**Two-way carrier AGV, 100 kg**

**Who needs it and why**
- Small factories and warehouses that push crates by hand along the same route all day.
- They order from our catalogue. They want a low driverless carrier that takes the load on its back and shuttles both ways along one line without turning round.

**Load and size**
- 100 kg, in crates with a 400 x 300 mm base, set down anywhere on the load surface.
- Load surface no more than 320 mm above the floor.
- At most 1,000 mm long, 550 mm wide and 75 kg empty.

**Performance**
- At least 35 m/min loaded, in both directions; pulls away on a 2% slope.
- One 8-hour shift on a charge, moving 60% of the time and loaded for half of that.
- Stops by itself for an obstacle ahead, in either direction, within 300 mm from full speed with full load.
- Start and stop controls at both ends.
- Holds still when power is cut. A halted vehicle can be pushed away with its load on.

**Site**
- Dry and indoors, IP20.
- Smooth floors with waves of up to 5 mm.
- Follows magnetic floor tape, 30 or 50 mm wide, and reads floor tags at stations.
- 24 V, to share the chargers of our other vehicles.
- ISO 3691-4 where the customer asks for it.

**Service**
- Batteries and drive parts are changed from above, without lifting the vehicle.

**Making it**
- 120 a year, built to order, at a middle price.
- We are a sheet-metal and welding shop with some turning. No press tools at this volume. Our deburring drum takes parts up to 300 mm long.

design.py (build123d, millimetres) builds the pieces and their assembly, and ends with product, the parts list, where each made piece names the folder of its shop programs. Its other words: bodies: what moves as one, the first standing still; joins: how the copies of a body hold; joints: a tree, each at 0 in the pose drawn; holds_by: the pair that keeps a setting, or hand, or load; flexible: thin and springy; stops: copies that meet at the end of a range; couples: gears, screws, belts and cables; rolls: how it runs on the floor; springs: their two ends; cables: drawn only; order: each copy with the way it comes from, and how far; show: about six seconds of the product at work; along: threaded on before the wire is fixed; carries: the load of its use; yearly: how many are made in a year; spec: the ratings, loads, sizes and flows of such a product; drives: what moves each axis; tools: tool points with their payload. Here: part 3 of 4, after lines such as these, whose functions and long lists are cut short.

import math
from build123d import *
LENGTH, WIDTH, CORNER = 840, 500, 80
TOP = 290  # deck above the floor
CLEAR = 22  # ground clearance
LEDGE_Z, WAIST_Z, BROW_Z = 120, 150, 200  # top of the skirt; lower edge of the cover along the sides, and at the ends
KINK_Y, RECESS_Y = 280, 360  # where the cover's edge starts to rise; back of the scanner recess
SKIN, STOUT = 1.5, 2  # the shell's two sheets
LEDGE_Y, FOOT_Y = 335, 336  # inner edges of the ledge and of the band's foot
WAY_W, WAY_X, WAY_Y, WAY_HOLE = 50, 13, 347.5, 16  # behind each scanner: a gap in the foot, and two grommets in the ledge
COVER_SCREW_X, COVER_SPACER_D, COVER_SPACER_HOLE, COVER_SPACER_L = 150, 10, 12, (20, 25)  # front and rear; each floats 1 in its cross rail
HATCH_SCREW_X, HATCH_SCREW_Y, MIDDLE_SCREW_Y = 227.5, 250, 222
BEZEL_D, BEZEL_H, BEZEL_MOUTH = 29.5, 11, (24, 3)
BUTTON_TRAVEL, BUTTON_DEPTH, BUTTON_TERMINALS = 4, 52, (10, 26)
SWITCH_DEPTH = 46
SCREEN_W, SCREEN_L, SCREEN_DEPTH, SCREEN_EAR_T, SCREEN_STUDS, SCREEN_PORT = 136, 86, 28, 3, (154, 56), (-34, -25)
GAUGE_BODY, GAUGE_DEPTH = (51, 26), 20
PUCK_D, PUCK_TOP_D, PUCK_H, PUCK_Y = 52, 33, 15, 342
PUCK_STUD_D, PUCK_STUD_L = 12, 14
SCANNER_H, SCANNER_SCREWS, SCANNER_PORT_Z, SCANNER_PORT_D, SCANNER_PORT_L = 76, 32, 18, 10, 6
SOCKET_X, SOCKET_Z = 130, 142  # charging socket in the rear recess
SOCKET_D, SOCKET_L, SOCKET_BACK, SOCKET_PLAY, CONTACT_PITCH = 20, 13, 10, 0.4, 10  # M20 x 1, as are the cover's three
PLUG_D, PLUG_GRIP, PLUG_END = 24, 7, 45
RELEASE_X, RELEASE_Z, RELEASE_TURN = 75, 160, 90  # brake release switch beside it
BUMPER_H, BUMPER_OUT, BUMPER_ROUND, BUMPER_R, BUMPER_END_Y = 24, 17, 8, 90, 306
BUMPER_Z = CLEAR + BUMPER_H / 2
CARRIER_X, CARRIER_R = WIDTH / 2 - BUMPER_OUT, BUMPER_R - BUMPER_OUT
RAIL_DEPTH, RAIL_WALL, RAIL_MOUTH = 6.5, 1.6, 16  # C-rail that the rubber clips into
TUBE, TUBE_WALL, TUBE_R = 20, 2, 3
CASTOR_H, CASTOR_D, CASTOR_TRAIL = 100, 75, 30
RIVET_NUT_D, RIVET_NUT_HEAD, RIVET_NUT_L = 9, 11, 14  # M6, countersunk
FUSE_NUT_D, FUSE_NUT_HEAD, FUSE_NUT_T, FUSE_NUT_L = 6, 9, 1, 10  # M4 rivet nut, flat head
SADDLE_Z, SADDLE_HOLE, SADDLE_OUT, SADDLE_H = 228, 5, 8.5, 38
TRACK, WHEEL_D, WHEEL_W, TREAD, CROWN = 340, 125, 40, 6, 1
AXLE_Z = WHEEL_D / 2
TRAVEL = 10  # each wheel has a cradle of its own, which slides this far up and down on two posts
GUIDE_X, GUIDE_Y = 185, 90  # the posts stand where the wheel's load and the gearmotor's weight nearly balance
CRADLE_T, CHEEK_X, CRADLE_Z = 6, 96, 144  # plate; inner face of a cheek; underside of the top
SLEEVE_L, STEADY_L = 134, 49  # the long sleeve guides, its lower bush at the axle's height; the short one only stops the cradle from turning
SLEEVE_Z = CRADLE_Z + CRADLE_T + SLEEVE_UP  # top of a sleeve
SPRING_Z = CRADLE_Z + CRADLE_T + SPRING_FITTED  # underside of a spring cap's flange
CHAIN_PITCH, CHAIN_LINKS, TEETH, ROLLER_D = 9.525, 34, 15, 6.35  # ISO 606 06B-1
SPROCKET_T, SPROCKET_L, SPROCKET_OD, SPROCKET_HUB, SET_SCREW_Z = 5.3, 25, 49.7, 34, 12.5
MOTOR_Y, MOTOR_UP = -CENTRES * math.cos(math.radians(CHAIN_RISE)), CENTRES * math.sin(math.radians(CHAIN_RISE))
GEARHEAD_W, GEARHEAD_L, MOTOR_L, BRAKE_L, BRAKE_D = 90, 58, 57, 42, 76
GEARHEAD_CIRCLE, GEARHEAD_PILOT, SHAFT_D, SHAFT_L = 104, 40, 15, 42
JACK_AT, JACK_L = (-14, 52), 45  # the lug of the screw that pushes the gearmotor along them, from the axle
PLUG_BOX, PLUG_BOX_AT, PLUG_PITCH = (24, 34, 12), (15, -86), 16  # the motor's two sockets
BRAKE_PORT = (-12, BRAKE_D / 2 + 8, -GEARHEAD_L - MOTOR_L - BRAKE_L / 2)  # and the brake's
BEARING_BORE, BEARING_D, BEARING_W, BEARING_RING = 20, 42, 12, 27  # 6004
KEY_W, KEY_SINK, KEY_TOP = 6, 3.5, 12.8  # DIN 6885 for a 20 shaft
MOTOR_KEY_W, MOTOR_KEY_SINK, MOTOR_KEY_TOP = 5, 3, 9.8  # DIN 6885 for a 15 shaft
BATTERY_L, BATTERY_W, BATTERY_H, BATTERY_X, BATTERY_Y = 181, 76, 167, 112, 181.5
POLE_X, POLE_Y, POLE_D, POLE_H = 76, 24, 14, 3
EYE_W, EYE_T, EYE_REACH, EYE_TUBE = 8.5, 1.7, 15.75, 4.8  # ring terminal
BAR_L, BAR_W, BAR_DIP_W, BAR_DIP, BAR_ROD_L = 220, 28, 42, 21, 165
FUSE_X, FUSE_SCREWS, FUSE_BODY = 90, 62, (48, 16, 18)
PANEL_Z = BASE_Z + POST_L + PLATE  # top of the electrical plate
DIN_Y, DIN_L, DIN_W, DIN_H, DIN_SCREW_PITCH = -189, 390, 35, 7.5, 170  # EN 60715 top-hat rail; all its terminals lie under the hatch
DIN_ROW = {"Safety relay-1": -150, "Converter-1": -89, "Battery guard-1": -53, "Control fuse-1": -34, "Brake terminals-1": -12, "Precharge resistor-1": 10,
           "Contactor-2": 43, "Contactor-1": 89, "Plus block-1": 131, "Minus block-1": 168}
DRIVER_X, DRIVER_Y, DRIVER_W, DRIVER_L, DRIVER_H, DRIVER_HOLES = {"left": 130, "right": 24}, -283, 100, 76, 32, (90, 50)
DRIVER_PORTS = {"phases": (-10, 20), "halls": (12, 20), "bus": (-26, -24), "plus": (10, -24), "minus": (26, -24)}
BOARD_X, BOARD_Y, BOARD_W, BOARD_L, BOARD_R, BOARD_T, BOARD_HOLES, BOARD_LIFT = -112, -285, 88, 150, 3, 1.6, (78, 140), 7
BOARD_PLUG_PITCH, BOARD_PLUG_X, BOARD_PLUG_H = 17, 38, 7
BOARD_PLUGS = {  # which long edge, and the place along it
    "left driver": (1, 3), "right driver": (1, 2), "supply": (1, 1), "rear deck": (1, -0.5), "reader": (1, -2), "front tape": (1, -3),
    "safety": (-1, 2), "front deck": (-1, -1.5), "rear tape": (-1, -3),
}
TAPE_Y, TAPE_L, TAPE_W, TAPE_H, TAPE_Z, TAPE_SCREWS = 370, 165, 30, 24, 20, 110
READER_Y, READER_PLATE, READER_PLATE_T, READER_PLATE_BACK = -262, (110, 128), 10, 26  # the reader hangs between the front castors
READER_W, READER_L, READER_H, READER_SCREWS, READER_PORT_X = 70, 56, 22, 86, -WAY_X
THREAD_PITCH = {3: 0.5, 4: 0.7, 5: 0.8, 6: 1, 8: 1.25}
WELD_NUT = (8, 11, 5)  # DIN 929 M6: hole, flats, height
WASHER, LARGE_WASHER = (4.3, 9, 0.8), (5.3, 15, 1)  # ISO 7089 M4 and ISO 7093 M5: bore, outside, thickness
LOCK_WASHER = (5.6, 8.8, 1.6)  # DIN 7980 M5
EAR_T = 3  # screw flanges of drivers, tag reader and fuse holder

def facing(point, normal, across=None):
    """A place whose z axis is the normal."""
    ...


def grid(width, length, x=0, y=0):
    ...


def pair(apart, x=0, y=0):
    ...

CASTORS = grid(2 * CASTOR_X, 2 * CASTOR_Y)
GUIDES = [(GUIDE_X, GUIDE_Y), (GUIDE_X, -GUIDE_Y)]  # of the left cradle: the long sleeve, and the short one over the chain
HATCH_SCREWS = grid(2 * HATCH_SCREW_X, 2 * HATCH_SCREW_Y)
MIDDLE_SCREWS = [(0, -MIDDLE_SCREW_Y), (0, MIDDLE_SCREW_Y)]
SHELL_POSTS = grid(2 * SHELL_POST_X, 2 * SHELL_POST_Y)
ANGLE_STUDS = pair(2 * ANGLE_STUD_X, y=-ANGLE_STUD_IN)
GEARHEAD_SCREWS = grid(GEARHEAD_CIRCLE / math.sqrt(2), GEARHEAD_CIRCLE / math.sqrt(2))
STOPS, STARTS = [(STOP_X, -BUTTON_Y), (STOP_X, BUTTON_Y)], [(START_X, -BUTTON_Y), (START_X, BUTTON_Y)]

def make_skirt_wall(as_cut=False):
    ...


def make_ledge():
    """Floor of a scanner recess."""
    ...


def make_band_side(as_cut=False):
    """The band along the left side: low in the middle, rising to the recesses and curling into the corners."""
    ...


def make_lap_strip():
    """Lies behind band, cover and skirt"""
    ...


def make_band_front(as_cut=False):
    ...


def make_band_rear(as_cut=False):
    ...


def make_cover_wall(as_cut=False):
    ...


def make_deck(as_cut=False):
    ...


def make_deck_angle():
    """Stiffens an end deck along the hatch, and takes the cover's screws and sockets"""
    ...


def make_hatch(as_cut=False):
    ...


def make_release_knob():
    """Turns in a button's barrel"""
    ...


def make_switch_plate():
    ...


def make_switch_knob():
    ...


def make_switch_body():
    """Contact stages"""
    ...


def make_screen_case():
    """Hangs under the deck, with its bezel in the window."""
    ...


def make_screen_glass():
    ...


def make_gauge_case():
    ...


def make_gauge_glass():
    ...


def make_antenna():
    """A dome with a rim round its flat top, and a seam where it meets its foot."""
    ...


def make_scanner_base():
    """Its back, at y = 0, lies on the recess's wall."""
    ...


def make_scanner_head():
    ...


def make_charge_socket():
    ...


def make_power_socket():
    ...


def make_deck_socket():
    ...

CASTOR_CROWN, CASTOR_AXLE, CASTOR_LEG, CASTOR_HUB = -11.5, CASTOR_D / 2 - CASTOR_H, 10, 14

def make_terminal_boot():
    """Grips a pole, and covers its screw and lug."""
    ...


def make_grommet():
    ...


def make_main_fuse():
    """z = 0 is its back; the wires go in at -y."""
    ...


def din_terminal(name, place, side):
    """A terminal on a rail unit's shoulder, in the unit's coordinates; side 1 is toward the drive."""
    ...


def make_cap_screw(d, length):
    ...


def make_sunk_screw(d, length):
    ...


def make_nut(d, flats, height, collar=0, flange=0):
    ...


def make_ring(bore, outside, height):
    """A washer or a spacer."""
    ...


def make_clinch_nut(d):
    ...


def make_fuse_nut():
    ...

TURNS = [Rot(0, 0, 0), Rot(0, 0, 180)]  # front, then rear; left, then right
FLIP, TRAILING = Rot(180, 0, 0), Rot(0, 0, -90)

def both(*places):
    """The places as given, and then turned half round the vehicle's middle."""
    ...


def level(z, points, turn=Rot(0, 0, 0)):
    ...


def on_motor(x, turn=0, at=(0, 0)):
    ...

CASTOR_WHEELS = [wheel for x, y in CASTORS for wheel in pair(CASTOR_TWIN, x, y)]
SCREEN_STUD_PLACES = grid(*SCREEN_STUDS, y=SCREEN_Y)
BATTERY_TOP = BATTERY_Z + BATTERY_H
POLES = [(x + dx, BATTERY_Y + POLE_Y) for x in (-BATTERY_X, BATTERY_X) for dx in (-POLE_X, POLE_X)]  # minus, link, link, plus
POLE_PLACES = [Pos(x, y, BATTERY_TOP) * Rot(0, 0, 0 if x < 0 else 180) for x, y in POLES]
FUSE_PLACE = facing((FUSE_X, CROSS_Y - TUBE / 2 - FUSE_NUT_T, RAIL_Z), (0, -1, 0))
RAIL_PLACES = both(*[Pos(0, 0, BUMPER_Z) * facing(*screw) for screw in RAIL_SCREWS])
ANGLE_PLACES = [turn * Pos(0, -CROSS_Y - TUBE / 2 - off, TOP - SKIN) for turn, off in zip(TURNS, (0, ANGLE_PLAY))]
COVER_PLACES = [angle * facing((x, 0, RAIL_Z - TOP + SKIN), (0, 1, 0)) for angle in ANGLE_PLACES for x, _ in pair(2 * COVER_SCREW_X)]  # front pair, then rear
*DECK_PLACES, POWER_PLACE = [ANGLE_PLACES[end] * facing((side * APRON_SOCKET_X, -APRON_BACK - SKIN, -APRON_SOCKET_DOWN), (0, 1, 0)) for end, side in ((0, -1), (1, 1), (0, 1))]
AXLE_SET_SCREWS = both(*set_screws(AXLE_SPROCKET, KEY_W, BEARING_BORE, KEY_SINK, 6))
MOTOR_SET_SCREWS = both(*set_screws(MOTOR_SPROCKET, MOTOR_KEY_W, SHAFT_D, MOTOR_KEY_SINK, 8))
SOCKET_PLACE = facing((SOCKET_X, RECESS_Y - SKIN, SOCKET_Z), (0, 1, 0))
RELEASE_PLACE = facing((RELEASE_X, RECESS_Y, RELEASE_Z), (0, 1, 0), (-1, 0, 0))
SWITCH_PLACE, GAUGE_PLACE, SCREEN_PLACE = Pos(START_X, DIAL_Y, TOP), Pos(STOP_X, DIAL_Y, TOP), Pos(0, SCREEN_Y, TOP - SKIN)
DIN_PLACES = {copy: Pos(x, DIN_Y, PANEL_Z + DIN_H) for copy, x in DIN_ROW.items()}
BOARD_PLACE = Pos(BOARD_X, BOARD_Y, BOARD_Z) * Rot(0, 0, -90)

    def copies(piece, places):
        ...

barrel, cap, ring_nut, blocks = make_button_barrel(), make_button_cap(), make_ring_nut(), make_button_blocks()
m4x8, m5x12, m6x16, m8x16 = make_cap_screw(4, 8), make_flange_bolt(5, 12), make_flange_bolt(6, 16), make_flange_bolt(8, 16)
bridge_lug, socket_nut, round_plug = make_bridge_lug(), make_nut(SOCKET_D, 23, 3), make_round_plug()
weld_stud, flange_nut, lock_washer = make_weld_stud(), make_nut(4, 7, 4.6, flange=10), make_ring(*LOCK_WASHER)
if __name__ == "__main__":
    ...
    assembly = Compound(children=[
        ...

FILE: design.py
        *copies(make_cap_screw(5, 10), level(BATTERY_TOP + POLE_H + EYE_T + LOCK_WASHER[2], POLES)),  # Terminal screw
        *copies(make_terminal_boot(), POLE_PLACES),  # Terminal boot
        *copies(make_fuse_nut(), [FUSE_PLACE * Pos(x, y, -FUSE_NUT_T) for x, y in pair(FUSE_SCREWS)]),  # Fuse nut
        FUSE_PLACE * make_main_fuse(),  # Main fuse-1
        *copies(make_cap_screw(4, 16), [FUSE_PLACE * Pos(x, y, EAR_T) for x, y in pair(FUSE_SCREWS)]),  # Fuse screw

        *copies(make_skirt_wall(), both(Pos(0, 0, CLEAR))),  # Skirt wall
        *copies(make_ledge(), both(Pos(0, 0, LEDGE_Z - STOUT))),  # Ledge
        *copies(make_grommet(), both(*level(LEDGE_Z, pair(2 * WAY_X, y=-WAY_Y)))),  # Grommet
        *copies(make_band_side(), both(Pos(0, 0, LEDGE_Z))),  # Band side
        *copies(make_lap_strip(), both(facing((WIDTH / 2 - STOUT - SKIN, 0, (LEDGE_Z + WAIST_Z) / 2), (1, 0, 0)))),  # Lap strip
        Pos(0, 0, LEDGE_Z) * make_band_front(),  # Band front-1
        TURNS[1] * Pos(0, 0, LEDGE_Z) * make_band_rear(),  # Band rear-1
        *copies(m5x12, level(LEDGE_Z + SKIN, SHELL_POSTS)),  # Shell screw
        *copies(make_scanner_base(), both(Pos(0, -RECESS_Y, LEDGE_Z))),  # Scanner base
        *copies(make_scanner_head(), both(Pos(0, -RECESS_Y, LEDGE_Z))),  # Scanner head
        *copies(m4x8, both(*[facing((x, SKIN - RECESS_Y, LEDGE_Z + SCANNER_PORT_Z), (0, 1, 0)) for x, _ in pair(SCANNER_SCREWS)])),  # Scanner screw
        SOCKET_PLACE * make_charge_socket(),  # Charge socket-1
        SOCKET_PLACE * Pos(0, 0, SKIN) * socket_nut,  # Socket nut-1
        RELEASE_PLACE * barrel,  # Release barrel-1
        RELEASE_PLACE * make_release_knob(),  # Release knob-1
        RELEASE_PLACE * ring_nut,  # Release ring nut-1
        RELEASE_PLACE * blocks,  # Release contacts-1
        *copies(make_cover_wall(), both(Pos(0, 0, WAIST_Z))),  # Cover wall
        Pos(0, 0, TOP - SKIN) * make_deck(),  # Deck-1
        *copies(make_deck_angle(), ANGLE_PLACES),  # Deck angle
        *copies(weld_stud, [angle * place for angle in ANGLE_PLACES for place in level(0, ANGLE_STUDS, FLIP)]),  # Angle stud
        *copies(flange_nut, [angle * place for angle in ANGLE_PLACES for place in level(-SKIN, ANGLE_STUDS, FLIP)]),  # Angle nut
        *copies(make_deck_socket(), DECK_PLACES),  # Deck socket
        *copies(socket_nut, [place * Pos(0, 0, SKIN) for place in DECK_PLACES]),  # Deck socket nut
        *copies(round_plug, DECK_PLACES),  # Deck plug
        POWER_PLACE * make_power_socket(),  # Power socket-1
        POWER_PLACE * Pos(0, 0, SKIN) * socket_nut,  # Power socket nut-1
        POWER_PLACE * round_plug,  # Power plug-1
        *copies(make_clinch_nut(5), [place * Pos(0, 0, -SKIN) * FLIP for place in COVER_PLACES]),  # Clinch nut M5
        *copies(make_ring(5.3, COVER_SPACER_D, COVER_SPACER_L[0]), COVER_PLACES[:2]),  # Cover spacer
        *copies(make_ring(5.3, COVER_SPACER_D, COVER_SPACER_L[1]), COVER_PLACES[2:]),  # Rear cover spacer
        *copies(make_ring(*LARGE_WASHER), [place * Pos(0, 0, COVER_SPACER_L[k // 2]) for k, place in enumerate(COVER_PLACES)]),  # Cover washer
        *copies(make_cap_screw(5, 30), [place * Pos(0, 0, COVER_SPACER_L[0] + LARGE_WASHER[2]) for place in COVER_PLACES[:2]]),  # Cover screw
        *copies(make_cap_screw(5, 35), [place * Pos(0, 0, COVER_SPACER_L[1] + LARGE_WASHER[2]) for place in COVER_PLACES[2:]]),  # Rear cover screw
        Pos(0, 0, TOP) * make_hatch(),  # Hatch-1
        *copies(make_sunk_screw(6, 20), level(TOP, HATCH_SCREWS)),  # Hatch screw M6
        *copies(make_sunk_screw(8, 16), level(TOP, MIDDLE_SCREWS)),  # Hatch screw M8

        *copies(barrel, level(TOP, STOPS)),  # Stop barrel
        *copies(cap, level(TOP, STOPS)),  # Stop cap
        *copies(ring_nut, level(TOP, STOPS)),  # Stop ring nut
        *copies(blocks, level(TOP, STOPS)),  # Stop contacts
        *copies(barrel, level(TOP, STARTS)),  # Start barrel
        *copies(cap, level(TOP, STARTS)),  # Start cap
        *copies(ring_nut, level(TOP, STARTS)),  # Start ring nut
        *copies(blocks, level(TOP, STARTS)),  # Start contacts
        SWITCH_PLACE * make_switch_plate(),  # Switch plate-1
        SWITCH_PLACE * make_switch_knob(),  # Switch knob-1
        SWITCH_PLACE * ring_nut,  # Switch ring nut-1
        SWITCH_PLACE * make_switch_body(),  # Switch body-1
        SCREEN_PLACE * make_screen_case(),  # Screen case-1
        SCREEN_PLACE * make_screen_glass(),  # Screen glass-1
        *copies(weld_stud, level(TOP - SKIN, SCREEN_STUD_PLACES, FLIP)),  # Screen stud
        *copies(flange_nut, level(TOP - SKIN - SCREEN_EAR_T, SCREEN_STUD_PLACES, FLIP)),  # Screen nut
        GAUGE_PLACE * make_gauge_case(),  # Gauge case-1
        GAUGE_PLACE * make_gauge_glass(),  # Gauge glass-1
        Pos(0, PUCK_Y, TOP) * make_antenna(),  # Antenna-1
        Pos(0, PUCK_Y, TOP - SKIN) * FLIP * make_nut(PUCK_STUD_D, 17, 4),  # Antenna nut-1
    ])


# ================================================================ cables
def cable(d, colour, *corners, starts_on="frame"):
    """A cable along straight runs, bent at 3.5 diameters; its start and first bend ride on the body named."""
    corners = [Vector(c) for c in corners]
    ways = [(b - a).normalized() for a, b in zip(corners, corners[1:])]
    points = [(corners[0], ways[0])]
    for corner, into, out in zip(corners[1:], ways, ways[1:]):
        cut = 3.5 * d * math.tan(math.radians(into.get_angle(out)) / 2)
        points += [(corner - into * cut, into), (corner + out * cut, out)]
    points.append((corners[-1], ways[-1]))
    return {"d": d, "finish": f"{colour} plastic", "through": [[starts_on if k < 3 else "frame", list(p), list(w)] for k, (p, w) in enumerate(points)]}


def over(z, end):
    """The last two corners of a cable that runs at height z and then straight up or down into its terminal."""
    return (end.X, end.Y, z), end


def hop(start, z, end, *via):
    return *over(z, start)[::-1], *[(x, y, z) for x, y in via], *over(z, end)


def terminal(copy, place, side):
    return DIN_PLACES[copy].position + din_terminal(copy.removesuffix("-1").removesuffix("-2"), place, side) - Vector(0, 0, 3)


def plug(name):
    edge, place = BOARD_PLUGS[name]
    return (BOARD_PLACE * Pos(edge * BOARD_PLUG_X, place * BOARD_PLUG_PITCH, BOARD_T + BOARD_PLUG_H)).position


def driver_port(side, name):
    return Vector(DRIVER_X[side], DRIVER_Y, PANEL_Z + DRIVER_H) + Vector(DRIVER_PORTS[name])

def drive_port(side, name):
    box = PLUG_BOX_AT[0], GEARHEAD_W / 2 - 1 + PLUG_BOX[2]
    port = {"phases": (*box, PLUG_BOX_AT[1] + PLUG_PITCH / 2), "halls": (*box, PLUG_BOX_AT[1] - PLUG_PITCH / 2), "brake": BRAKE_PORT}[name]
    return (TURNS[side == "right"] * on_motor(CHEEK_X) * Pos(port)).position


def lead(place, x, y, z, out):
    """The first two corners of a lead that leaves its place along the axis."""
    return (place * Pos(x, y, z)).position, (place * Pos(x, y, z + math.copysign(out, z))).position


def socket_lead(place, x, y, out):
    return lead(place, x, y, -SOCKET_BACK, out)


def plug_lead(place, x, y, out):
    return lead(place, x, y, PLUG_END, out)


def release_lead(terminal, out):
    """Terminals 0 and 2 are the NO block's, for the brakes; 1 and 3 the NC block's, for the interlock."""
    return lead(RELEASE_PLACE, *grid(*BUTTON_TERMINALS)[terminal], 3 - BUTTON_DEPTH, out)


def button_port(x, y):
    return Vector(x - math.copysign(BUTTON_TERMINALS[0] / 2, x), y - math.copysign(BUTTON_TERMINALS[1] / 2, y), TOP - BUTTON_DEPTH + 3)


def lug_end(k):
    x, y = POLES[k]
    return Vector(x - math.copysign(EYE_REACH, x), y, BATTERY_TOP + POLE_H + EYE_TUBE / 2)


def fuse_port(x):
    return (FUSE_PLACE * Pos(x, -FUSE_BODY[1] / 2, FUSE_BODY[2] / 2)).position


def switch_port(x, y):
    return SWITCH_PLACE.position + Vector(11 * x, 11 * y, 3 - SWITCH_DEPTH)


def lane(side, z, rear, front):
    """Along the outside of the uprights, through the saddles: power on the left, signals on the right."""
    return (side * LANE_X, rear, z), (side * LANE_X, front, z)


RELAY, CONVERTER, GUARD, FUSE, BRAKES, RESISTOR, K2, K1, PLUS, MINUS = DIN_ROW  # a contactor's terminals 0 to 2 are its main pole, 3 the brake pole, 4 coil and mirror contact
FRONT_DECK, REAR_DECK = DECK_PLACES
LANE_X, LUG_Y, LUG_Z = HATCH_SCREW_X + TUBE / 2 + SADDLE_OUT / 2, lug_end(0).Y, lug_end(0).Z
SCANNER_PORT_Y, SCANNER_LEAD_Z = RECESS_Y - SCANNER_PORT_L, LEDGE_Z + SCANNER_PORT_Z
TAPE_PORT_Z, READER_PORT_Z = TAPE_Z + TAPE_H + 6, CLEAR + READER_H + 6
EDGE_X = CARRIER_X + RAIL_DEPTH + 1  # where a safety edge's lead comes out

# Rails
#   Battery, 24 V, 13 A (20 A peak): two 12 V 22 Ah blocks in series > 25 A fuse > power plug > main switch, both poles in parallel > plus block; 4 mm2.
#   Charging, 29 V, 5 A: socket > its own 7.5 A fuse, in the same holder > battery; 1.5 mm2.
#   Drives, 24 V, 2 x 9 A peak: plus block > contactor K1 > contactor K2 > left and right driver > minus block; 2.5 mm2. K2 closes 0.2 s after K1,
#   when the resistor across it has charged the drivers with 2.4 A at most.
#   Controls, 24 V, 2.5 A: plus block > 5 A fuse > battery guard, which sheds everything at 21.6 V > converter > controller board, which makes
#   5 V (0.5 A) and 3.3 V, and feeds the sensors and the safety relay.
#   Brakes, 24 V, 2 x 0.3 A: converter > second poles of K1 and K2 > brake terminals. To push the vehicle: battery > 2 A fuse > release switch > brake terminals.
#   Their outer ways are bridged as plus. The middle one is minus, and joins the 0 V of the converter's isolated output to the minus block.
#   With a flat battery: hand pack > fourth contact of the charging socket > brake side of the release switch > brake terminals.
# Loads
#   Left and right motor (6 A, 9 A peak): own driver, by a 3 x 1.5 mm2 cable; Hall sensors: that driver's Hall input, by a 5-core cable; brake: the brake
#   terminals, by a 2-core cable. Drivers, tape sensors and tag reader: the board's CAN plugs. Through the deck plugs, screen and radio: its RS-485 ports;
#   green buttons: its opto-coupled inputs; battery gauge: the converter's input terminals.
# Stop circuit
#   Red buttons, safety edges and both stop outputs of each scanner go to the safety relay, as does an interlock through the charging socket's pilot
#   and the release switch. The relay drives both contactors, and checks their mirror contacts; either one cuts drivers and brake coils.
#   Loaded, the vehicle stops from 0.65 m/s in 130 mm after 100 mm of delay, so the scanners' stop fields reach 400 mm.
#   After a red button, an edge or the interlock, only the second contact of a green button resets the relay, and it takes another press to start.
#   The board reads the relay and the scanners' fields; it can drop the relay, to park, but can't reset it.
# Both leads of a small load run in one cable. The small plugs, ferrules and the loom's ties are not drawn
CABLES = [
    cable(4.5, "red", lug_end(1), lug_end(2)),  # battery link
    cable(4.5, "red", lug_end(3), (fuse_port(-18).X, LUG_Y, LUG_Z), *over(245, fuse_port(-18))),
    cable(4.5, "red", *over(240, fuse_port(18))[::-1], *lane(1, 240, fuse_port(18).Y, -150), *plug_lead(POWER_PLACE, -4, 0, 20)[::-1]),
    cable(4.5, "red", *plug_lead(POWER_PLACE, 4, 0, 20), *over(215, terminal(PLUS, 1, -1))),
    cable(4.5, "black", lug_end(0), (-135, LUG_Y, LUG_Z), (-90, 250, LUG_Z), (200, 250, LUG_Z), *lane(1, 215, 200, -160), *over(215, terminal(MINUS, 2, 1))),
    cable(4.5, "red", *hop(terminal(PLUS, 0, -1), 190, terminal(K1, 0, -1))),
    cable(4.5, "red", *hop(terminal(K1, 2, 1), 205, terminal(K2, 2, 1))),
    cable(2.5, "red", *hop(terminal(K2, 0, 1), 185, terminal(RESISTOR, 0, 1))),
    cable(2.5, "red", *hop(terminal(RESISTOR, 0, -1), 185, terminal(K2, 0, -1))),
    cable(4, "red", *hop(terminal(K2, 2, -1), 195, driver_port("left", "plus"))),
    cable(4, "red", *hop(terminal(K2, 1, -1), 200, driver_port("right", "plus"))),
    cable(4, "black", *hop(terminal(MINUS, 1, -1), 170, driver_port("left", "minus"))),
    cable(4, "black", *hop(terminal(MINUS, 0, -1), 170, driver_port("right", "minus"))),
    cable(4, "red", *hop(terminal(PLUS, 0, 1), 185, terminal(FUSE, 0, 1), (85, -145), (5, -145))),
    cable(2.5, "red", *hop(terminal(FUSE, 0, -1), 175, terminal(GUARD, 0, -1))),
    cable(2.5, "black", *hop(terminal(MINUS, 2, -1), 175, terminal(GUARD, 1, -1), (140, -240), (-10, -240))),
    cable(4, "grey", *hop(terminal(GUARD, 0, 1), 180, terminal(CONVERTER, 1, 1))),
    cable(4, "grey", *hop(terminal(CONVERTER, 0, -1), 175, plug("supply"))),

    cable(3, "red", *socket_lead(SOCKET_PLACE, -5, 0, 30), (SOCKET_X - 5, 285, 245), *over(245, fuse_port(6))),  # charger
    cable(3, "black", *socket_lead(SOCKET_PLACE, 5, 0, 30), (SOCKET_X + 5, 295, 185), *lane(1, 225, 225, -160), *over(225, terminal(MINUS, 1, 1))),
    cable(3, "yellow", *socket_lead(SOCKET_PLACE, 0, -5, 50), *release_lead(3, 25)[::-1]),  # interlock
    cable(3, "yellow", *release_lead(1, 15), (-5, 275, 170), *lane(-1, 235, 215, -150), *over(235, terminal(RELAY, 3, 1))),

    cable(2.5, "red", *hop(terminal(CONVERTER, 2, -1), 185, terminal(K1, 3, -1), (-35, -240), (60, -240))),  # brakes
    cable(2.5, "red", *hop(terminal(K1, 3, 1), 200, terminal(K2, 3, 1), (75, -150))),
    cable(2.5, "red", *hop(terminal(K2, 3, -1), 185, terminal(BRAKES, 2, -1), (35, -230))),
    cable(2.5, "black", *hop(terminal(CONVERTER, 1, -1), 195, terminal(BRAKES, 1, -1), (-20, -225))),
    cable(2.5, "black", *hop(terminal(BRAKES, 1, 1), 175, terminal(MINUS, 0, 1), (15, -145), (125, -145))),
    cable(2.5, "red", *release_lead(2, 14), *over(245, fuse_port(-6))),
    cable(2.5, "red", *release_lead(0, 15), (150, 255, 190), *lane(1, 220, 215, -150), *over(220, terminal(BRAKES, 0, -1))),
    cable(2.5, "red", *socket_lead(SOCKET_PLACE, 0, 5, 46), *release_lead(0, 12)[::-1]),  # from the hand pack
    cable(4, "black", *hop(drive_port("left", "brake"), 175, terminal(BRAKES, 0, 1)), starts_on="left cradle"),
    cable(4, "black", *hop(drive_port("right", "brake"), 180, terminal(BRAKES, 2, 1), (35, -35)), starts_on="right cradle"),

    cable(7, "orange", *hop(drive_port("left", "phases"), 200, driver_port("left", "phases"), (115, -155)), starts_on="left cradle"),
    cable(6, "grey", *hop(drive_port("left", "halls"), 190, driver_port("left", "halls"), (150, -180)), starts_on="left cradle"),
    cable(7, "orange", *hop(drive_port("right", "phases"), 196, driver_port("right", "phases"), (-5, -135)), starts_on="right cradle"),
    cable(6, "grey", *hop(drive_port("right", "halls"), 196, driver_port("right", "halls"), (10, -190)), starts_on="right cradle"),
    cable(4, "violet", *hop(plug("left driver"), 170, driver_port("left", "bus"), (20, -320))),
    cable(4, "violet", *hop(plug("right driver"), 170, driver_port("right", "bus"))),

    cable(4, "yellow", *hop(terminal(RELAY, 5, 1), 190, terminal(K2, 4, 1), (-15, -125))),  # coils and mirror contacts
    cable(4, "yellow", *hop(terminal(RELAY, 4, 1), 205, terminal(K1, 4, 1), (5, -140))),
    cable(5, "yellow", *hop(plug("safety"), 205, terminal(RELAY, 2, -1))),
    cable(3.5, "yellow", (-EDGE_X, -BUMPER_END_Y, BUMPER_Z), (-LANE_X, -243, BUMPER_Z), (-LANE_X, -243, 190), *over(190, terminal(RELAY, 0, -1))),  # safety edges
    cable(3.5, "yellow", (-EDGE_X, BUMPER_END_Y, BUMPER_Z), (-LANE_X, 200, BUMPER_Z), *lane(-1, 215, 200, -150), *over(215, terminal(RELAY, 0, 1))),
    cable(5, "yellow", (0, -SCANNER_PORT_Y, SCANNER_LEAD_Z), (0, -LEDGE_Y, SCANNER_LEAD_Z), (0, -LEDGE_Y, 200), *over(200, terminal(RELAY, 3, -1))),  # scanners
    cable(5, "yellow", (0, SCANNER_PORT_Y, SCANNER_LEAD_Z), (0, 330, SCANNER_LEAD_Z), (-120, 275, 180), *lane(-1, 220, 215, -150), *over(220, terminal(RELAY, 1, 1))),

    cable(5, "violet", (0, -TAPE_Y, TAPE_PORT_Z), (0, -TAPE_Y, 60), (WAY_X, -WAY_Y, 100), (WAY_X, -WAY_Y, 165), (-90, -WAY_Y, 165), *over(165, plug("front tape"))),
    cable(5, "violet", (0, TAPE_Y, TAPE_PORT_Z), (0, TAPE_Y, 60), (-WAY_X, WAY_Y, 100), (-WAY_X, WAY_Y, 165), *lane(-1, 240, 215, -170), *over(240, plug("rear tape"))),
    cable(5, "violet", (READER_PORT_X, READER_Y, READER_PORT_Z), (READER_PORT_X, READER_Y, 68), (-WAY_X, -WAY_Y, 68), (-WAY_X, -WAY_Y, 160), *over(160, plug("reader"))),

    cable(4, "yellow", *plug_lead(FRONT_DECK, -4, 0, 20), *over(215, terminal(RELAY, 5, -1))),  # from the deck plugs
    cable(4, "grey", *plug_lead(FRONT_DECK, 2, 4, 15), (-70, -215, 210), *over(190, plug("front deck"))),
    cable(3, "grey", *plug_lead(FRONT_DECK, 2, -4, 15), *over(205, terminal(CONVERTER, 0, 1))),
    cable(4, "yellow", *plug_lead(REAR_DECK, 3, 0, 15), *lane(-1, 225, 215, -150), *over(225, terminal(RELAY, 2, 1))),
    cable(4, "grey", *plug_lead(REAR_DECK, -3, 0, 25), *lane(-1, 230, 215, -175), *over(190, plug("rear deck"))),

    cable(4.5, "red", *socket_lead(POWER_PLACE, 4, 0, 20), *over(230, switch_port(-1, 1))),  # in the cover
    cable(4.5, "red", *socket_lead(POWER_PLACE, -4, 0, 25), *over(230, switch_port(1, -1))),
    *[cable(3, "red", *hop(switch_port(-1, y), 236, switch_port(1, y))) for y in (-1, 1)],  # links between the main switch's poles, which lie along y
    cable(3.5, "grey", *socket_lead(FRONT_DECK, -4, -4, 15), *over(250, GAUGE_PLACE.position - Vector(0, 0, GAUGE_DEPTH))),
    cable(4, "yellow", *socket_lead(FRONT_DECK, -4, 4, 15), *over(225, button_port(*STOPS[0]))),
    cable(5, "grey", *socket_lead(FRONT_DECK, 3, -4, 20), *over(235, SCREEN_PLACE.position + Vector(*SCREEN_PORT, -SCREEN_DEPTH - 5))),
    cable(4, "grey", *socket_lead(FRONT_DECK, 4, 4, 15), *over(225, button_port(*STARTS[0]))),
    cable(4, "yellow", *socket_lead(REAR_DECK, 4, 3, 15), *over(225, button_port(*STOPS[1]))),
    cable(4, "grey", *socket_lead(REAR_DECK, -4, 3, 15), *over(225, button_port(*STARTS[1]))),
    cable(4, "grey", *socket_lead(REAR_DECK, 0, -4, 15), *over(255, Vector(0, PUCK_Y, TOP - PUCK_STUD_L))),
]


# ================================================================ product
def names(piece, *numbers):
    return [f"{piece}-{n}" for n in numbers]


def first(piece, count):
    return names(piece, *range(1, count + 1))


def share(piece, k, each):
    """The copies that belong to the k-th of several like units."""
    return names(piece, *range((k - 1) * each + 1, k * each + 1))


def made(piece, material, finish):
    return {piece: {"folder": piece.lower().replace(" ", "_"), "material": material, "finish": finish}}


def bought(name, material, finish, grams, *threads):
    return {"bought": name, "material": material, "finish": finish, "grams": grams, **({"threads": list(threads)} if threads else {})}


def tapped(d, start, end, pitch=None, male=False):
    return {"male": male, "d": d, "pitch": pitch or THREAD_PITCH[d], "from": list(start), "to": list(end)}


def flange_bolt(d, length, grams):
    return bought(f"serrated hex flange bolt M{d} x {length}, class 8.8, zinc plated, DIN 6921", "steel, class 8.8", "zinc steel", grams,
                  tapped(d, (0, 0, -2 * THREAD_PITCH[d]), (0, 0, -length), male=True))


def sprocket(bore, key, key_top, grams):
    hub, z = SPROCKET_HUB / 2, SET_SCREW_Z
    return bought(f"sprocket 06B-1, {TEETH} teeth, bore {bore}, keyway {key}", "steel C45", "steel", grams, tapped(key, (hub, 0, z), (key_top, 0, z)), tapped(key, (0, hub, z), (0, bore / 2, z)))


def button(kind, name, colour, moving="cap"):
    return {f"{kind} barrel": bought(name, "pa66", "silver plastic", 12, BARREL_THREAD), f"{kind} {moving}": bought(name, "pc", f"{colour} plastic", 2.5),
            f"{kind} ring nut": bought(name, "pa66", "grey plastic", 3, RING_THREAD), f"{kind} contacts": bought(name, "pa66", "grey plastic", 25)}


def connector(socket, nut, name):
    return {socket: bought(name, "zinc alloy", "nickel", 19, tapped(SOCKET_D, (0, 0, 0), (0, 0, SOCKET_L), 1, male=True)),
            nut: bought(name, "brass", "nickel", 2.4, tapped(SOCKET_D, (0, 0, 0), (0, 0, 3), 1))}


def cable_plug(name):
    return bought(name, "zinc alloy", "nickel", 35, tapped(SOCKET_D, (0, 0, SOCKET_L - PLUG_GRIP), (0, 0, SOCKET_L), 1))


def put(what, way=None, travel=0):
    return {"put": [what] if isinstance(what, str) else what, **({"from": list(way), "travel": travel} if way else {})}


def group(name, *steps):
    return {"group": name, "steps": list(steps)}


def outward(place):
    return list(place.z_axis.direction)


def hinge(name, on, at, axis):
    return {"name": name, "type": "hinge", "on": on, "moves": name, "at": list(at), "axis": axis}


def cradle_steps(k, s):
    sleeves = [f"Guide sleeve-{k}", f"Steady sleeve-{k}"]
    return [
        put(f"Cradle top-{k}"), put(f"Cradle cheek-{k}", BELOW, 20), put(sleeves, ABOVE, 110), put(f"Cradle web-{k}", BELOW, 110), put(f"Jack lug-{k}", (-s, 0, 0), 30),
        put(share("Guide bush", k, 3)[:2], ABOVE, 20), put(f"Guide bush-{3 * k}", BELOW, 50),
        put(f"Jack screw-{k}", (0, s, 0), 60), put(f"Jack locknut-{k}", (0, -s, 0), 40),
    ]


def axle_steps(k, s):
    inward, out = (-s, 0, 0), (s, 0, 0)
    near, far = [[f"Bearing outer ring-{n}", f"Bearing inner ring-{n}"] for n in (2 * k - 1, 2 * k)]
    return [
        group(f"axle unit {k}", put(f"Axle-{k}"), put(near, out, 90), put(far, inward, 25),
              put(f"Axle circlip-{k}", inward, 10), put(f"Bearing housing-{k}", out, 130), put(f"Bore circlip-{k}", inward, 10)),
        put(f"@axle unit {k}", inward, 110), put(share("Housing screw", k, 4), out, 110), put(f"Bearing spacer-{k}", out, 110),
    ]


def gearmotor_steps(k, s):
    out = (s, 0, 0)
    axle_ways, motor_ways = [[outward(place) for place in places[2 * k - 2:2 * k]] for places in (AXLE_SET_SCREWS, MOTOR_SET_SCREWS)]
    return [
        put([f"{piece}-{k}" for piece in ("Gearhead", "Motor", "Brake", "Motor shaft")], (-s, 0, 0), 100),
        put(share("Motor screw", k, 4), out, 110),  # a spanner reaches them behind the guard, to tension the chain
        put(f"Motor key-{k}", motor_ways[0], 80), put(f"Motor sprocket-{k}", out, 90),
        *[put(name, way, 30) for name, way in zip(share("Motor set screw", k, 2), motor_ways)],
        put(f"Axle key-{2 * k - 1}", axle_ways[0], 50), put(f"Axle sprocket-{k}", out, 90),
        *[put(name, way, 30) for name, way in zip(share("Axle set screw", k, 2), axle_ways)],
        {"put": [f"Chain-{k}"], "in_place": "wound"},  # laid round the sprockets, and closed with its connecting link
        put(f"Axle key-{2 * k}", axle_ways[0], 50), put(f"Chain guard-{k}", out, 110), put(share("Guard screw", k, 2), out, 100),
        group(f"wheel {k}", put(f"Wheel hub-{k}"), {"put": [f"Tyre-{k}"], "in_place": "poured"}),  # the hub stands in the tyre's mould
        put(f"@wheel {k}", out, 70), put(f"Wheel cap-{k}", out, 40), put(f"Wheel screw-{k}", out, 50),
    ]


def suspension_steps(k):
    *upper, lower = share("Bump washer", k, 3)
    return [
        group(f"bridge {k}", put(f"Bridge-{k}"), put(share("Guide post", k, 2), ABOVE, 20), put(share("Foot screw", k, 2), BELOW, 30), put(lower, ABOVE, 180)),
        put(f"@bridge {k}", BELOW, 200), put(upper, ABOVE, 20),
        put(share("Spring", k, 2), ABOVE, 70), put(share("Spring cap", k, 2), ABOVE, 30), put(share("Guide screw", k, 2), ABOVE, 45),
    ]


ABOVE, BELOW = (0, 0, 1), (0, 0, -1)
SIDES, ENDS = ((1, 1, "left"), (2, -1, "right")), ((1, -1), (2, 1))
WHITE, ORANGE, GREY, DARK = "#eeeeee paint", "#a8482a paint", "#6a6a6a paint", "#35373a paint"
S235, DC01, AL_SHEET, AL_BAR = "mild steel S235", "steel DC01", "aluminium 5052-H32", "aluminium 6061-T6"
BARREL_THREAD, RING_THREAD = tapped(22, (0, 0, -SKIN), (0, 0, -14), 1.5, male=True), tapped(22, (0, 0, -SKIN), (0, 0, -SKIN - 5), 1.5)
GEARMOTOR = "brushless gear motor 24 V 100 W, 3000 rpm, 30:1 gearbox, 90 square, with Hall sensors and spring-applied brake"
CASTOR = "twin-wheel swivel castor, top plate 90 x 64, two polyurethane wheels 75 x 18, 100 kg"
SWITCH = "rotary cam switch 16 A, 2 positions 0-1, 2-pole, plate 48 x 48, for a 22 mm hole"
SCREEN, GAUGE = "touch screen 4.3 inch, 24 V 4 W, RS-485, rear mounting", "battery gauge 24 V, snap-in"
SCANNER = "laser scanner 270 degrees, 24 V 2 W, with a warning output and two stop outputs, 50 x 50 x 76, IP65"
ANTENNA, BLOCK = "puck radio modem with antenna 2.4 GHz, 24 V 1 W, RS-485, 52 x 15, M12 stud", "distribution block 80 A, clips on a 35 mm rail"
BOLT_M5, BOLT_M6, BOLT_M8 = flange_bolt(5, 12, 4.4), flange_bolt(6, 16, 8.2), flange_bolt(8, 16, 15.9)
WELD_STUD = bought("weld stud M4 x 12, ISO 13918 PT, steel 4.8, copper plated", S235, "copper plated steel", 1, tapped(4, (0, 0, 2), (0, 0, 12), male=True))
FLANGE_NUT = bought("serrated flange nut M4, class 8, zinc plated", "steel, class 8", "zinc steel", 1.5, tapped(4, (0, 0, 0), (0, 0, 4.6)))
BUTTONS = [(f"{kind} {end}".lower(), f"{kind} cap-{k}", place) for kind, places in (("Stop", STOPS), ("Start", STARTS)) for k, end, place in zip((1, 2), ("front", "rear"), places)]
PLATE_NUTS = first("Clinch nut M4", 21)[10:]
SWIVELS = [f"castor {k} swivel" for k in range(1, 5)]
TWINS = [(f"castor {n // 2 + 1} wheel {n % 2 + 1}", SWIVELS[n // 2], f"Castor wheel-{n + 1}", at) for n, at in enumerate(CASTOR_WHEELS)]
CRADLE_PIECES = {"Cradle top": 1, "Cradle cheek": 1, "Cradle web": 1, "Guide sleeve": 1, "Steady sleeve": 1, "Guide bush": 3, "Jack lug": 1, "Jack screw": 1, "Jack locknut": 1,
                 "Bearing housing": 1, "Housing screw": 4, "Bearing outer ring": 2, "Bore circlip": 1, "Gearhead": 1, "Motor": 1, "Brake": 1, "Motor screw": 4,
                 "Chain": 1, "Chain guard": 1, "Guard screw": 2}

product = {
    "name": "Single-drive two-way carrier AGV, 100 kg",
    "yearly": 120,
    "pieces": {
        **made("Base plate", S235, DARK), **made("Upright", S235, DARK), **made("Side rail", S235, DARK), **made("Cross rail", S235, DARK),
        **made("Castor beam", S235, DARK), **made("Bumper carrier", S235, DARK), **made("Hatch lug", S235, DARK), **made("Bridge lug", S235, DARK),
        **made("Plate boss", S235, DARK), **made("Post", AL_BAR, "aluminium"), **made("Bumper rail", "aluminium 6063-T6", "#4a4a4a anodised aluminium"),
        **made("Skirt wall", DC01, GREY), **made("Ledge", DC01, GREY),
        **made("Band side", DC01, ORANGE), **made("Lap strip", DC01, ORANGE), **made("Band front", DC01, ORANGE), **made("Band rear", DC01, ORANGE),
        **made("Cover wall", DC01, WHITE), **made("Deck", DC01, WHITE), **made("Deck angle", DC01, WHITE), **made("Hatch", AL_SHEET, WHITE),
        **made("Bridge", S235, DARK), **made("Guide post", "steel C45", "chrome"), **made("Spring cap", AL_BAR, "aluminium"),
        **made("Bump washer", "rubber NBR", "black rubber"), **made("Spring", "spring steel", "dark grey steel"),
        **made("Cradle top", S235, DARK), **made("Cradle cheek", S235, DARK), **made("Cradle web", S235, DARK), **made("Guide sleeve", S235, DARK),
        **made("Steady sleeve", S235, DARK), "Jack lug": {"folder": "bridge_lug", "material": S235, "finish": DARK}, **made("Chain guard", AL_SHEET, "aluminium"),
        **made("Bearing housing", AL_BAR, "anodised aluminium"), **made("Bearing spacer", AL_BAR, "aluminium"), **made("Axle", "alloy steel 42CrMo4", "blackened steel"),
        **made("Wheel hub", AL_BAR, "aluminium"), **made("Wheel cap", "free-cutting steel 11SMnPb30", "zinc steel"),
        **made("Tyre", "TPU", "#3a3a3a plastic"),
        **made("Battery tray", DC01, DARK), **made("Battery pad", "rubber NBR", "black rubber"), **made("Battery bar", S235, DARK),
        **made("Electrical plate", AL_SHEET, "aluminium"), **made("Controller board", "FR4", "green plastic"),
        **made("Sensor bracket", AL_SHEET, "aluminium"), **made("Reader plate", "acetal (POM)", "white plastic"),

        "Gearhead": bought(GEARMOTOR, "aluminium", "grey paint", 1200, *[tapped(8, (x, y, 0), (x, y, -16)) for x, y in GEARHEAD_SCREWS]),
        "Motor": bought(GEARMOTOR, "aluminium", "black paint", 1200), "Brake": bought(GEARMOTOR, "steel", "zinc steel", 450), "Motor shaft": bought(GEARMOTOR, "steel", "steel", 85),
        "Axle sprocket": sprocket(BEARING_BORE, KEY_W, KEY_TOP, 141), "Motor sprocket": sprocket(SHAFT_D, MOTOR_KEY_W, MOTOR_KEY_TOP, 168),
        "Chain": bought("roller chain 06B-1, simplex, 34 pitches", "steel", "grey steel", 133),
        "Bearing outer ring": {"bought": "BEARING 6004"}, "Bearing inner ring": {"bought": "BEARING 6004"},
        "Bore circlip": {**bought("bore circlip DIN 472 42 x 1.75, groove 44.5 x 1.85", "spring steel", "blackened steel", 5.4), "flexible": True},
        "Axle circlip": {**bought("shaft circlip DIN 471 20 x 1.2, groove 19 x 1.3", "spring steel", "blackened steel", 1.3), "flexible": True},
        "Axle key": bought("parallel key DIN6885 A 6 x 6 x 20, steel C45", "steel C45", "steel", 5.3),
        "Motor key": bought("parallel key DIN6885 A 5 x 5 x 20, steel C45", "steel C45", "steel", 3.7),
        "Guide bush": bought("flanged composite bush 12 x 14 x 12, flange 20", "mild steel strip with sintered bronze and PTFE lining", "tin-plated steel", 4.88),
        "Castor plate": bought(CASTOR, "zinc steel", "zinc steel", 165), "Castor fork": bought(CASTOR, "zinc steel", "zinc steel", 225), "Castor wheel": bought(CASTOR, "polyurethane", "dark grey plastic", 65),
        "Safety edge": bought("safety edge, switching rubber profile 24 x 17 with 8k2 resistor, cut to length", "rubber EPDM", "#2b2b2b rubber", 150),

        "Battery": bought("sealed lead-acid battery 12 V 22 Ah, 181 x 76 x 167, M5 terminals", "abs", "#202020 plastic", 6200,
                          *[tapped(5, (x, y, BATTERY_H + POLE_H), (x, y, BATTERY_H + POLE_H - 10)) for x, y in pair(2 * POLE_X, y=POLE_Y)]),
        "Terminal lug": bought("bare ring terminal 4 mm2, M5", "copper, tinned", "tin", 1.5),
        "Terminal washer": bought("spring lock washer M5, DIN 7980, square section, 5.1 x 8.8 x 1.6", "zinc steel", "zinc steel", 0.42),
        "Terminal boot": bought("insulating boot for a 14 mm battery pole", "rubber EPDM", "black rubber", 2),
        "Main fuse": bought("fuse holder, 3 ways on one feed, with 25 A, 7.5 A and 2 A blade fuses, screw mounting", "pa66", "black plastic", 35),
        "DIN rail": bought(f"top-hat rail EN 60715 35 x 7.5, {DIN_L} long", "zinc steel", "zinc steel", 134),
        "Safety relay": bought("configurable safety relay 24 V 3 W, two-channel, for two stop buttons, two safety edges, two scanners and an interlock, "
                               "with monitored reset and two outputs with feedback, clips on a 35 mm rail", "pa66", "yellow plastic", 350),
        "Battery guard": bought("low-voltage disconnect 24 V 6 A, opens at 21.6 V, clips on a 35 mm rail", "pa66", "dark grey plastic", 70),
        "Brake terminals": bought("terminal block, 2 poles, with a suppressor for the brake coils, clips on a 35 mm rail", "pa66", "grey plastic", 35),
        "Precharge resistor": bought("power resistor 10 ohm 10 W, clips on a 35 mm rail", "pa66", "grey plastic", 35),
        "Converter": bought("DC converter 9 to 36 V in, 24 V 2.5 A out, clips on a 35 mm rail", "pc", "dark grey plastic", 215),
        "Control fuse": bought("fuse holder with 5 A fuse 10 x 38, clips on a 35 mm rail", "pa66", "white plastic", 60),
        "Plus block": bought(BLOCK, "pa66", "red plastic", 30), "Minus block": bought(BLOCK, "pa66", "blue plastic", 30), "Block core": bought(BLOCK, "brass", "brass", 55),
        "Contactor": bought("contactor 2-pole 32 A DC with mirror contact, 24 V 2.4 W coil with suppressor, clips on a 35 mm rail", "pa66", "light grey plastic", 330),
        "Motor driver": bought("brushless motor driver 24 V, 8 A, 16 A peak, CAN, with Hall input", "aluminium", "black paint", 230),
        "Tape sensor": bought("magnetic guide sensor 24 V 1 W, CAN, 165 long", "aluminium", "black paint", 200, *[tapped(4, (x, 0, 0), (x, 0, -9)) for x, _ in pair(TAPE_SCREWS)]),
        "Tag reader": bought("RFID tag reader 24 V 2 W, CAN", "abs", "blue plastic", 120),
        "Scanner base": bought(SCANNER, "aluminium", "#1f66a0 paint", 100, *[tapped(4, (x, 0, z), (x, -9, z)) for x, z in pair(SCANNER_SCREWS, y=SCANNER_PORT_Z)]),
        "Scanner head": bought(SCANNER, "pc", "#303030 plastic", 50),
        **connector("Charge socket", "Socket nut", "round charging socket, 3 female contacts 10 A and a pilot contact that the plug opens, M20 x 1 with nut"),
        **connector("Deck socket", "Deck socket nut", "round keyed socket, 15 ways 3 A, M20 x 1 with nut"), "Deck plug": cable_plug("round keyed plug, 15 ways 3 A, M20 x 1 coupling ring"),
        **connector("Power socket", "Power socket nut", "round keyed socket, 2 ways 25 A, M20 x 1 with nut"), "Power plug": cable_plug("round keyed plug, 2 ways 25 A, M20 x 1 coupling ring"),
        **button("Stop", "red flush push button for a 22 mm hole, bezel 29.5, latching (push to stop, push again to free), 2 positive-opening NC contacts", "#c8103c"),
        **button("Start", "green flush push button for a 22 mm hole, bezel 29.5, spring return, 2 NO contacts", "#14b414"),
        **button("Release", "selector switch for a 22 mm hole, 2 positions, stay put, 1 NO and 1 NC contact, 24 V 3 A", "black", "knob"),
        "Switch plate": bought(SWITCH, "abs", "#f0f0f0 plastic", 12, BARREL_THREAD), "Switch knob": bought(SWITCH, "pa6", "#282828 plastic", 8),
        "Switch ring nut": bought(SWITCH, "pa66", "grey plastic", 3, RING_THREAD), "Switch body": bought(SWITCH, "pa6", "black plastic", 80),
        "Screen case": bought(SCREEN, "abs", "#484848 plastic", 230), "Screen glass": bought(SCREEN, "pc", "#8fb2d4 plastic", 20),
        "Gauge case": bought(GAUGE, "abs", "black plastic", 24), "Gauge glass": bought(GAUGE, "pc", "#4a82c4 plastic", 1),
        "Antenna": bought(ANTENNA, "abs", "#50c0b8 plastic", 45, tapped(PUCK_STUD_D, (0, 0, 0), (0, 0, -PUCK_STUD_L), 1, male=True)),
        "Antenna nut": bought(ANTENNA, "brass", "nickel", 4, tapped(PUCK_STUD_D, (0, 0, 0), (0, 0, 4), 1)),
        "Cable saddle": bought("push-in cable saddle 36 x 6.5, for a 5 mm hole", "pa66", "white plastic", 1),
        "Grommet": {**bought("rubber grommet for a 16 mm hole, 16 x 12, 2 mm panel", "rubber", "black rubber", 1.44), "flexible": True},

        # screws with no serrated flange, lock washer or lock nut go in with medium thread locker, which is not listed as a join
        "Motor screw": BOLT_M8, "Wheel screw": BOLT_M8, "Plate screw": BOLT_M5, "Shell screw": BOLT_M5,
        "Castor screw": BOLT_M6, "Bridge screw": BOLT_M6, "Foot screw": BOLT_M6, "Housing screw": BOLT_M6, "Guide screw": flange_bolt(6, 30, 11.1),
        "Weld nut M6": bought("hexagon weld nut M6, DIN 929, plain steel", S235, "steel", 2.5, tapped(6, (0, 0, WELD_NUT[2]), (0, 0, -0.8))),
        "Rivet nut": bought("blind rivet nut M6, countersunk head, sheet 1.5-3.5, steel", "zinc steel", "zinc steel", 3.4, tapped(6, (0, 0, -7), (0, 0, -RIVET_NUT_L))),
        "Fuse nut": bought("blind rivet nut M4, flat head, sheet 0.5-3, steel", "zinc steel", "zinc steel", 1.38, tapped(4, (0, 0, -5.5), (0, 0, -FUSE_NUT_L))),
        "Screen stud": WELD_STUD, "Angle stud": WELD_STUD, "Screen nut": FLANGE_NUT, "Angle nut": FLANGE_NUT, "Bracket nut": FLANGE_NUT,
        "Cover spacer": bought("aluminium round spacer M5 x 20, plain, outside 10", "aluminium", "plain aluminium", 3.05),
        "Rear cover spacer": bought("aluminium round spacer M5 x 25, plain, outside 10", "aluminium", "plain aluminium", 3.8),
        "Cover washer": bought("large or penny washer ISO7093 M5, 15 x 1, zinc steel", "zinc steel", "zinc steel", 1.2),
        **{piece: {"bought": name} for piece, name in {
            "Clinch nut M4": "CLINCH M4", "Clinch nut M5": "CLINCH M5", "Bracket stud": "STUD M4x12", "Reader stud": "STUD M4x20", "Board standoff": "STANDOFF M3x10",
            "Post screw": "ISO7380 M5x12", "Rail screw": "ISO7380 M4x8", "Cover pad": "FOOT 12x4.5",
            "Jack screw": f"ISO4017 M6x{JACK_L}", "Jack locknut": "ISO4032 M6", "Axle set screw": "ISO4026 M6x6", "Motor set screw": "ISO4026 M5x8",
            "Guard screw": "ISO7380 M5x8", "Sensor screw": "ISO4762 M4x8", "Reader screw": "ISO4762 M4x12", "Reader washer": "ISO7089 M4", "Reader nut": "ISO10511 M4",
            "DIN rail screw": "ISO7380 M4x8", "Driver screw": "ISO4762 M4x10", "Board screw": "ISO7380 M3x8",
            "Bar rod": f"ROD M6x{BAR_ROD_L}", "Rod locknut": "ISO4032 M6", "Bar nut": "ISO7040 M6", "Terminal screw": "ISO4762 M5x10", "Fuse screw": "ISO4762 M4x16",
            "Scanner screw": "ISO4762 M4x8", "Cover screw": "ISO4762 M5x30", "Rear cover screw": "ISO4762 M5x35"}.items()},
        "Hatch screw M6": {"bought": "ISO10642 M6x20", "finish": "zinc steel"}, "Hatch screw M8": {"bought": "ISO10642 M8x16", "finish": "zinc steel"},
    },
    "bodies": {
        "frame": ["Base plate-1"],
        **{f"{side} cradle": [copy for piece, each in CRADLE_PIECES.items() for copy in share(piece, k, each)] for k, _, side in SIDES},
        **{f"{side} wheel": [f"{piece}-{k}" for piece in ("Axle", "Axle circlip", "Bearing spacer", "Axle sprocket", "Wheel hub", "Tyre", "Wheel cap", "Wheel screw")]
           + share("Axle key", k, 2) + share("Axle set screw", k, 2) + share("Bearing inner ring", k, 2) for k, _, side in SIDES},
        **{f"{side} motor": [f"{piece}-{k}" for piece in ("Motor shaft", "Motor key", "Motor sprocket")] + share("Motor set screw", k, 2) for k, _, side in SIDES},
        **{f"castor {k} swivel": [f"Castor fork-{k}"] for k in range(1, 5)},
        **{name: [copy] for name, _, copy, _ in TWINS},
        **{name: [copy] for name, copy, _ in BUTTONS},
        "main switch": ["Switch knob-1"], "brake release": ["Release knob-1"],
    },
    "joins": [
        # frame and cradles: MIG fillet welds; the battery tray is spot welded, and the nuts projection welded
        *[[copy, "Base plate-1", "weld"] for copy in first("Upright", 8) + first("Castor beam", 2) + first("Bumper carrier", 2) + ["Battery tray-1"]],
        *[[f"Upright-{n}", f"Side rail-{k}", "weld"] for k, ns in ((1, (1, 2, 5, 6)), (2, (3, 4, 7, 8))) for n in ns],
        *[[f"Upright-{n}", f"Castor beam-{k}", "weld"] for k, ns in ((1, (5, 8)), (2, (6, 7))) for n in ns],
        *[[cross, side, "weld"] for cross in first("Cross rail", 2) for side in first("Side rail", 2)],
        *[[f"Hatch lug-{k}", f"Cross rail-{k}", "weld"] for k in (1, 2)],
        *[[f"Bridge lug-{k}", other, "weld"] for k in range(1, 5) for other in (f"Upright-{k}", "Base plate-1")],
        *[[nut, f"Castor beam-{k}", "weld"] for k in (1, 2) for nut in share("Weld nut M6", k, 8)], ["Weld nut M6-17", "Base plate-1", "weld"],
        *[[boss, "Castor beam-1", "weld"] for boss in first("Plate boss", 2)],
        *[[f"{piece}-{k}", f"Cradle top-{k}", "weld"] for k in (1, 2) for piece in ("Cradle cheek", "Cradle web", "Guide sleeve", "Steady sleeve")],
        *[[f"{piece}-{k}", f"Cradle cheek-{k}", "weld"] for k in (1, 2) for piece in ("Cradle web", "Jack lug")], *[[f"Cradle web-{k}", f"Guide sleeve-{k}", "weld"] for k in (1, 2)],
        # shell: TIG seams; the lap strips are spot welded, and the studs shot on
        ["Skirt wall-1", "Skirt wall-2", "weld"], *[[f"Ledge-{k}", f"Skirt wall-{k}", "weld"] for k in (1, 2)],
        *[[side, end, "weld"] for side in first("Band side", 2) for end in ("Band front-1", "Band rear-1")],
        *[[f"Lap strip-{k}", f"Band side-{k}", "weld"] for k in (1, 2)],
        ["Cover wall-1", "Cover wall-2", "weld"], *[[copy, "Deck-1", "weld"] for copy in first("Cover wall", 2) + first("Angle stud", 4) + first("Screen stud", 4)],
        # rivet nuts fold behind the tube's wall, and clinched parts lock in the sheet that they displace; both are drawn unset
        *[[nut, "Cross rail-2", "crimp"] for nut in first("Fuse nut", 2)],
        *[[f"Rivet nut-{n}", f"Side rail-{k}", "crimp"] for n, k in ((1, 2), (2, 1), (3, 2), (4, 1))],
        *[[nut, f"Bumper carrier-{k}", "press"] for k in (1, 2) for nut in share("Clinch nut M4", k, 5)],
        *[[stud, "Base plate-1", "press"] for stud in first("Bracket stud", 4) + first("Reader stud", 2)],
        *[[nut, f"Deck angle-{k}", "press"] for k in (1, 2) for nut in share("Clinch nut M5", k, 2)],
        *[[copy, "Electrical plate-1", "press"] for copy in first("Board standoff", 6) + PLATE_NUTS],
        *[[bush, f"{kind} sleeve-{k}", "press"] for k in (1, 2) for bush, kind in zip(share("Guide bush", k, 3), ("Guide", "Steady", "Guide"))],
        *[[f"Bump washer-{n}", f"Guide post-{k}", "press"] for n, k in enumerate((1, 2, 1, 3, 4, 3), 1)],
        *[[boot, f"Battery-{k}", "press"] for k in (1, 2) for boot in share("Terminal boot", k, 2)],
        *[[ring, f"Axle-{k}", "press"] for k in (1, 2) for ring in share("Bearing inner ring", k, 2)],
        *[[f"Bore circlip-{k}", f"Bearing housing-{k}", "snap"] for k in (1, 2)], *[[f"Axle circlip-{k}", f"Axle-{k}", "snap"] for k in (1, 2)],
        *[[f"Tyre-{k}", f"Wheel hub-{k}", "overmould"] for k in (1, 2)], *[[pad, "Battery tray-1", "glue"] for pad in first("Battery pad", 2)],
        *[[f"Cover pad-{n}", f"Side rail-{k}", "glue"] for n, k in enumerate((2, 1, 2, 1), 1)],
        *[[f"Safety edge-{k}", f"Bumper rail-{k}", "snap"] for k in (1, 2)],
        *[[f"Cable saddle-{k}", f"Upright-{k}", "snap"] for k in range(1, 5)], *[[grommet, f"Ledge-{k}", "snap"] for k in (1, 2) for grommet in share("Grommet", k, 2)],
        *[[unit, "DIN rail-1", "snap"] for unit in DIN_ROW], ["Gauge case-1", "Deck-1", "snap"],
    ],
    "joints": [
        *[{"name": f"{side} suspension", "type": "slide", "on": "frame", "moves": f"{side} cradle", "at": [s * GUIDE_X, s * GUIDE_Y, SLEEVE_Z - SLEEVE_L / 2],
           "axis": [0, 0, 1], "range": [-TRAVEL, TRAVEL]} for _, s, side in SIDES],
        *[hinge(f"{side} wheel", f"{side} cradle", (s * TRACK / 2, 0, AXLE_Z), [1, 0, 0]) for _, s, side in SIDES],
        *[hinge(f"{side} motor", f"{side} cradle", (s * CHEEK_X, s * MOTOR_Y, AXLE_Z + MOTOR_UP), [1, 0, 0]) for _, s, side in SIDES],
        *[hinge(name, "frame", (x, y, CASTOR_H + CASTOR_CROWN), [0, 0, 1]) for name, (x, y) in zip(SWIVELS, CASTORS)],
        *[hinge(name, swivel, (x, y + CASTOR_TRAIL, CASTOR_D / 2), [1, 0, 0]) for name, swivel, _, (x, y) in TWINS],
        *[{"name": name, "type": "slide", "on": "frame", "moves": name, "at": [*place, TOP + BEZEL_H], "axis": [0, 0, -1], "range": [0, BUTTON_TRAVEL],
           **({"holds_by": [cap, cap.replace("cap", "barrel")]} if place in STOPS else {})} for name, cap, place in BUTTONS],  # the red ones by their own latch
        {**hinge("main switch", "frame", SWITCH_PLACE.position, [0, 0, -1]), "range": [0, 60], "holds_by": ["Switch knob-1", "Switch plate-1"]},  # by the switch's own detent
        {**hinge("brake release", "frame", RELEASE_PLACE.position, [0, -1, 0]), "range": [0, RELEASE_TURN], "holds_by": ["Release knob-1", "Release barrel-1"]},
    ],
    "stops": [{"joint": f"{side} suspension", "at": at, "between": [f"Guide bush-{n}", f"Bump washer-{n}"]} for k, _, side in SIDES for at, n in ((TRAVEL, 3 * k - 2), (-TRAVEL, 3 * k))],
    # two springs and the drive's own weight put 234 N on each wheel; empty, a front castor keeps 28 N or more, and 15 N with both wheels fully up
    "springs": [{"copy": copy, "from": [f"{side} cradle", [s * x, s * y, CRADLE_Z + CRADLE_T]], "to": ["frame", [s * x, s * y, SPRING_Z]]}
                for k, s, side in SIDES for copy, (x, y) in zip(share("Spring", k, 2), GUIDES)],
    "couples": [{"follows": f"{side} motor", "drive": f"{side} wheel", "between": [f"Motor sprocket-{k}", f"Axle sprocket-{k}"], "belt": f"Chain-{k}"} for k, _, side in SIDES],

    # 0.32 N m x 30 x 0.8 (gearhead and chain) = 7.6 N m, of which 170 kg need 6 to speed up on a 2% slope; 100 rpm on a 125 wheel is 39 m/min
    "drives": [{"joint": f"{side} wheel", "by": [f"Gearhead-{k}", f"Motor shaft-{k}"], "rated": 7.6, "peak": 11.5, "speed": 600, "brake": True} for k, _, side in SIDES],
    "tools": [{"on": "Hatch-1", "at": [0, 0, TOP], "payload_kg": 100}],
    "carries": [{"on": ["Hatch-1"], "newtons": 1000}],
    "rolls": {"along": [0, -1, 0], "wheels": [[f"{side} wheel", f"Tyre-{k}"] for k, _, side in SIDES] + [[name, copy] for name, _, copy, _ in TWINS]},
    "cables": CABLES,
    "order": [
        put("Base plate-1"), put(first("Bracket stud", 4) + first("Reader stud", 2), BELOW, 30), put("Weld nut M6-17", ABOVE, 30), put("Battery tray-1", ABOVE, 30),
        *[step for k, _ in ENDS for step in (
            group(f"carrier {k}", put(f"Bumper carrier-{k}"), *[put(name, outward(place * FLIP), 30) for name, place in zip(share("Clinch nut M4", k, 5), RAIL_PLACES[5 * k - 5:])]),
            put(f"@carrier {k}", ABOVE, 40),
            group(f"beam {k}", put(f"Castor beam-{k}"), put(share("Weld nut M6", k, 8), ABOVE, 20)), put(f"@beam {k}", ABOVE, 120))],
        put(first("Plate boss", 2), ABOVE, 30), put(first("Upright", 8), ABOVE, 100),
        put(first("Bridge lug", 4), ABOVE, 250), put(first("Side rail", 2), ABOVE, 30), put(first("Cross rail", 2), ABOVE, 30), put(first("Hatch lug", 2), ABOVE, 30),
        put(first("Rivet nut", 4) + first("Cover pad", 4), ABOVE, 30), put(first("Fuse nut", 2), (0, -1, 0), 30),
        *[put(f"Cable saddle-{k}", (1 if k < 3 else -1, 0, 0), 30) for k in range(1, 5)],
        *[step for k, s in ENDS for step in (
            put(f"Bumper rail-{k}", (0, s, 0), 140),
            *[put(name, outward(place), 30) for name, place in zip(share("Rail screw", k, 5), RAIL_PLACES[5 * k - 5:])],
            put(f"Safety edge-{k}", (0, s, 0), 140))],
        *[put([f"Castor plate-{k}", f"Castor fork-{k}", *share("Castor wheel", k, 2)], BELOW, 100) for k in range(1, 5)], put(first("Castor screw", 16), BELOW, 110),
        *[step for k, _ in ENDS for step in (
            group(f"tape sensor {k}", put(f"Tape sensor-{k}"), put(f"Sensor bracket-{k}", ABOVE, 40), put(share("Sensor screw", k, 2), ABOVE, 20)),
            put(f"@tape sensor {k}", ABOVE, 270))],
        put(first("Bracket nut", 4), ABOVE, 30),
        group("reader", put("Reader plate-1"), put("Tag reader-1", ABOVE, 20), put(first("Reader screw", 2), ABOVE, 40)),
        {"put": ["@reader"], "path": [[0, 0, 25], [0, 130, 0], [0, 0, 250]]}, put(first("Reader washer", 2), ABOVE, 30), put(first("Reader nut", 2), ABOVE, 30),
        put(first("Post", 6), ABOVE, 270), put(first("Post screw", 6), BELOW, 30),
        put(first("Battery pad", 2), ABOVE, 270),
        put("Bar rod-1", ABOVE, 280), put("Rod locknut-1", ABOVE, 270),
        put("Main fuse-1", (0, -1, 0), 30), put(first("Fuse screw", 2), (0, -1, 0), 30),
        group("electrics",
              put("Electrical plate-1"), put(first("Board standoff", 6) + PLATE_NUTS, BELOW, 20), put("DIN rail-1", ABOVE, 20), put(first("DIN rail screw", 3), ABOVE, 20),
              put(first("Motor driver", 2), ABOVE, 20), put(first("Driver screw", 8), ABOVE, 45), put("Controller board-1", ABOVE, 40), put(first("Board screw", 6), ABOVE, 40),
              put([*DIN_ROW, *first("Block core", 2)], ABOVE, 40)),
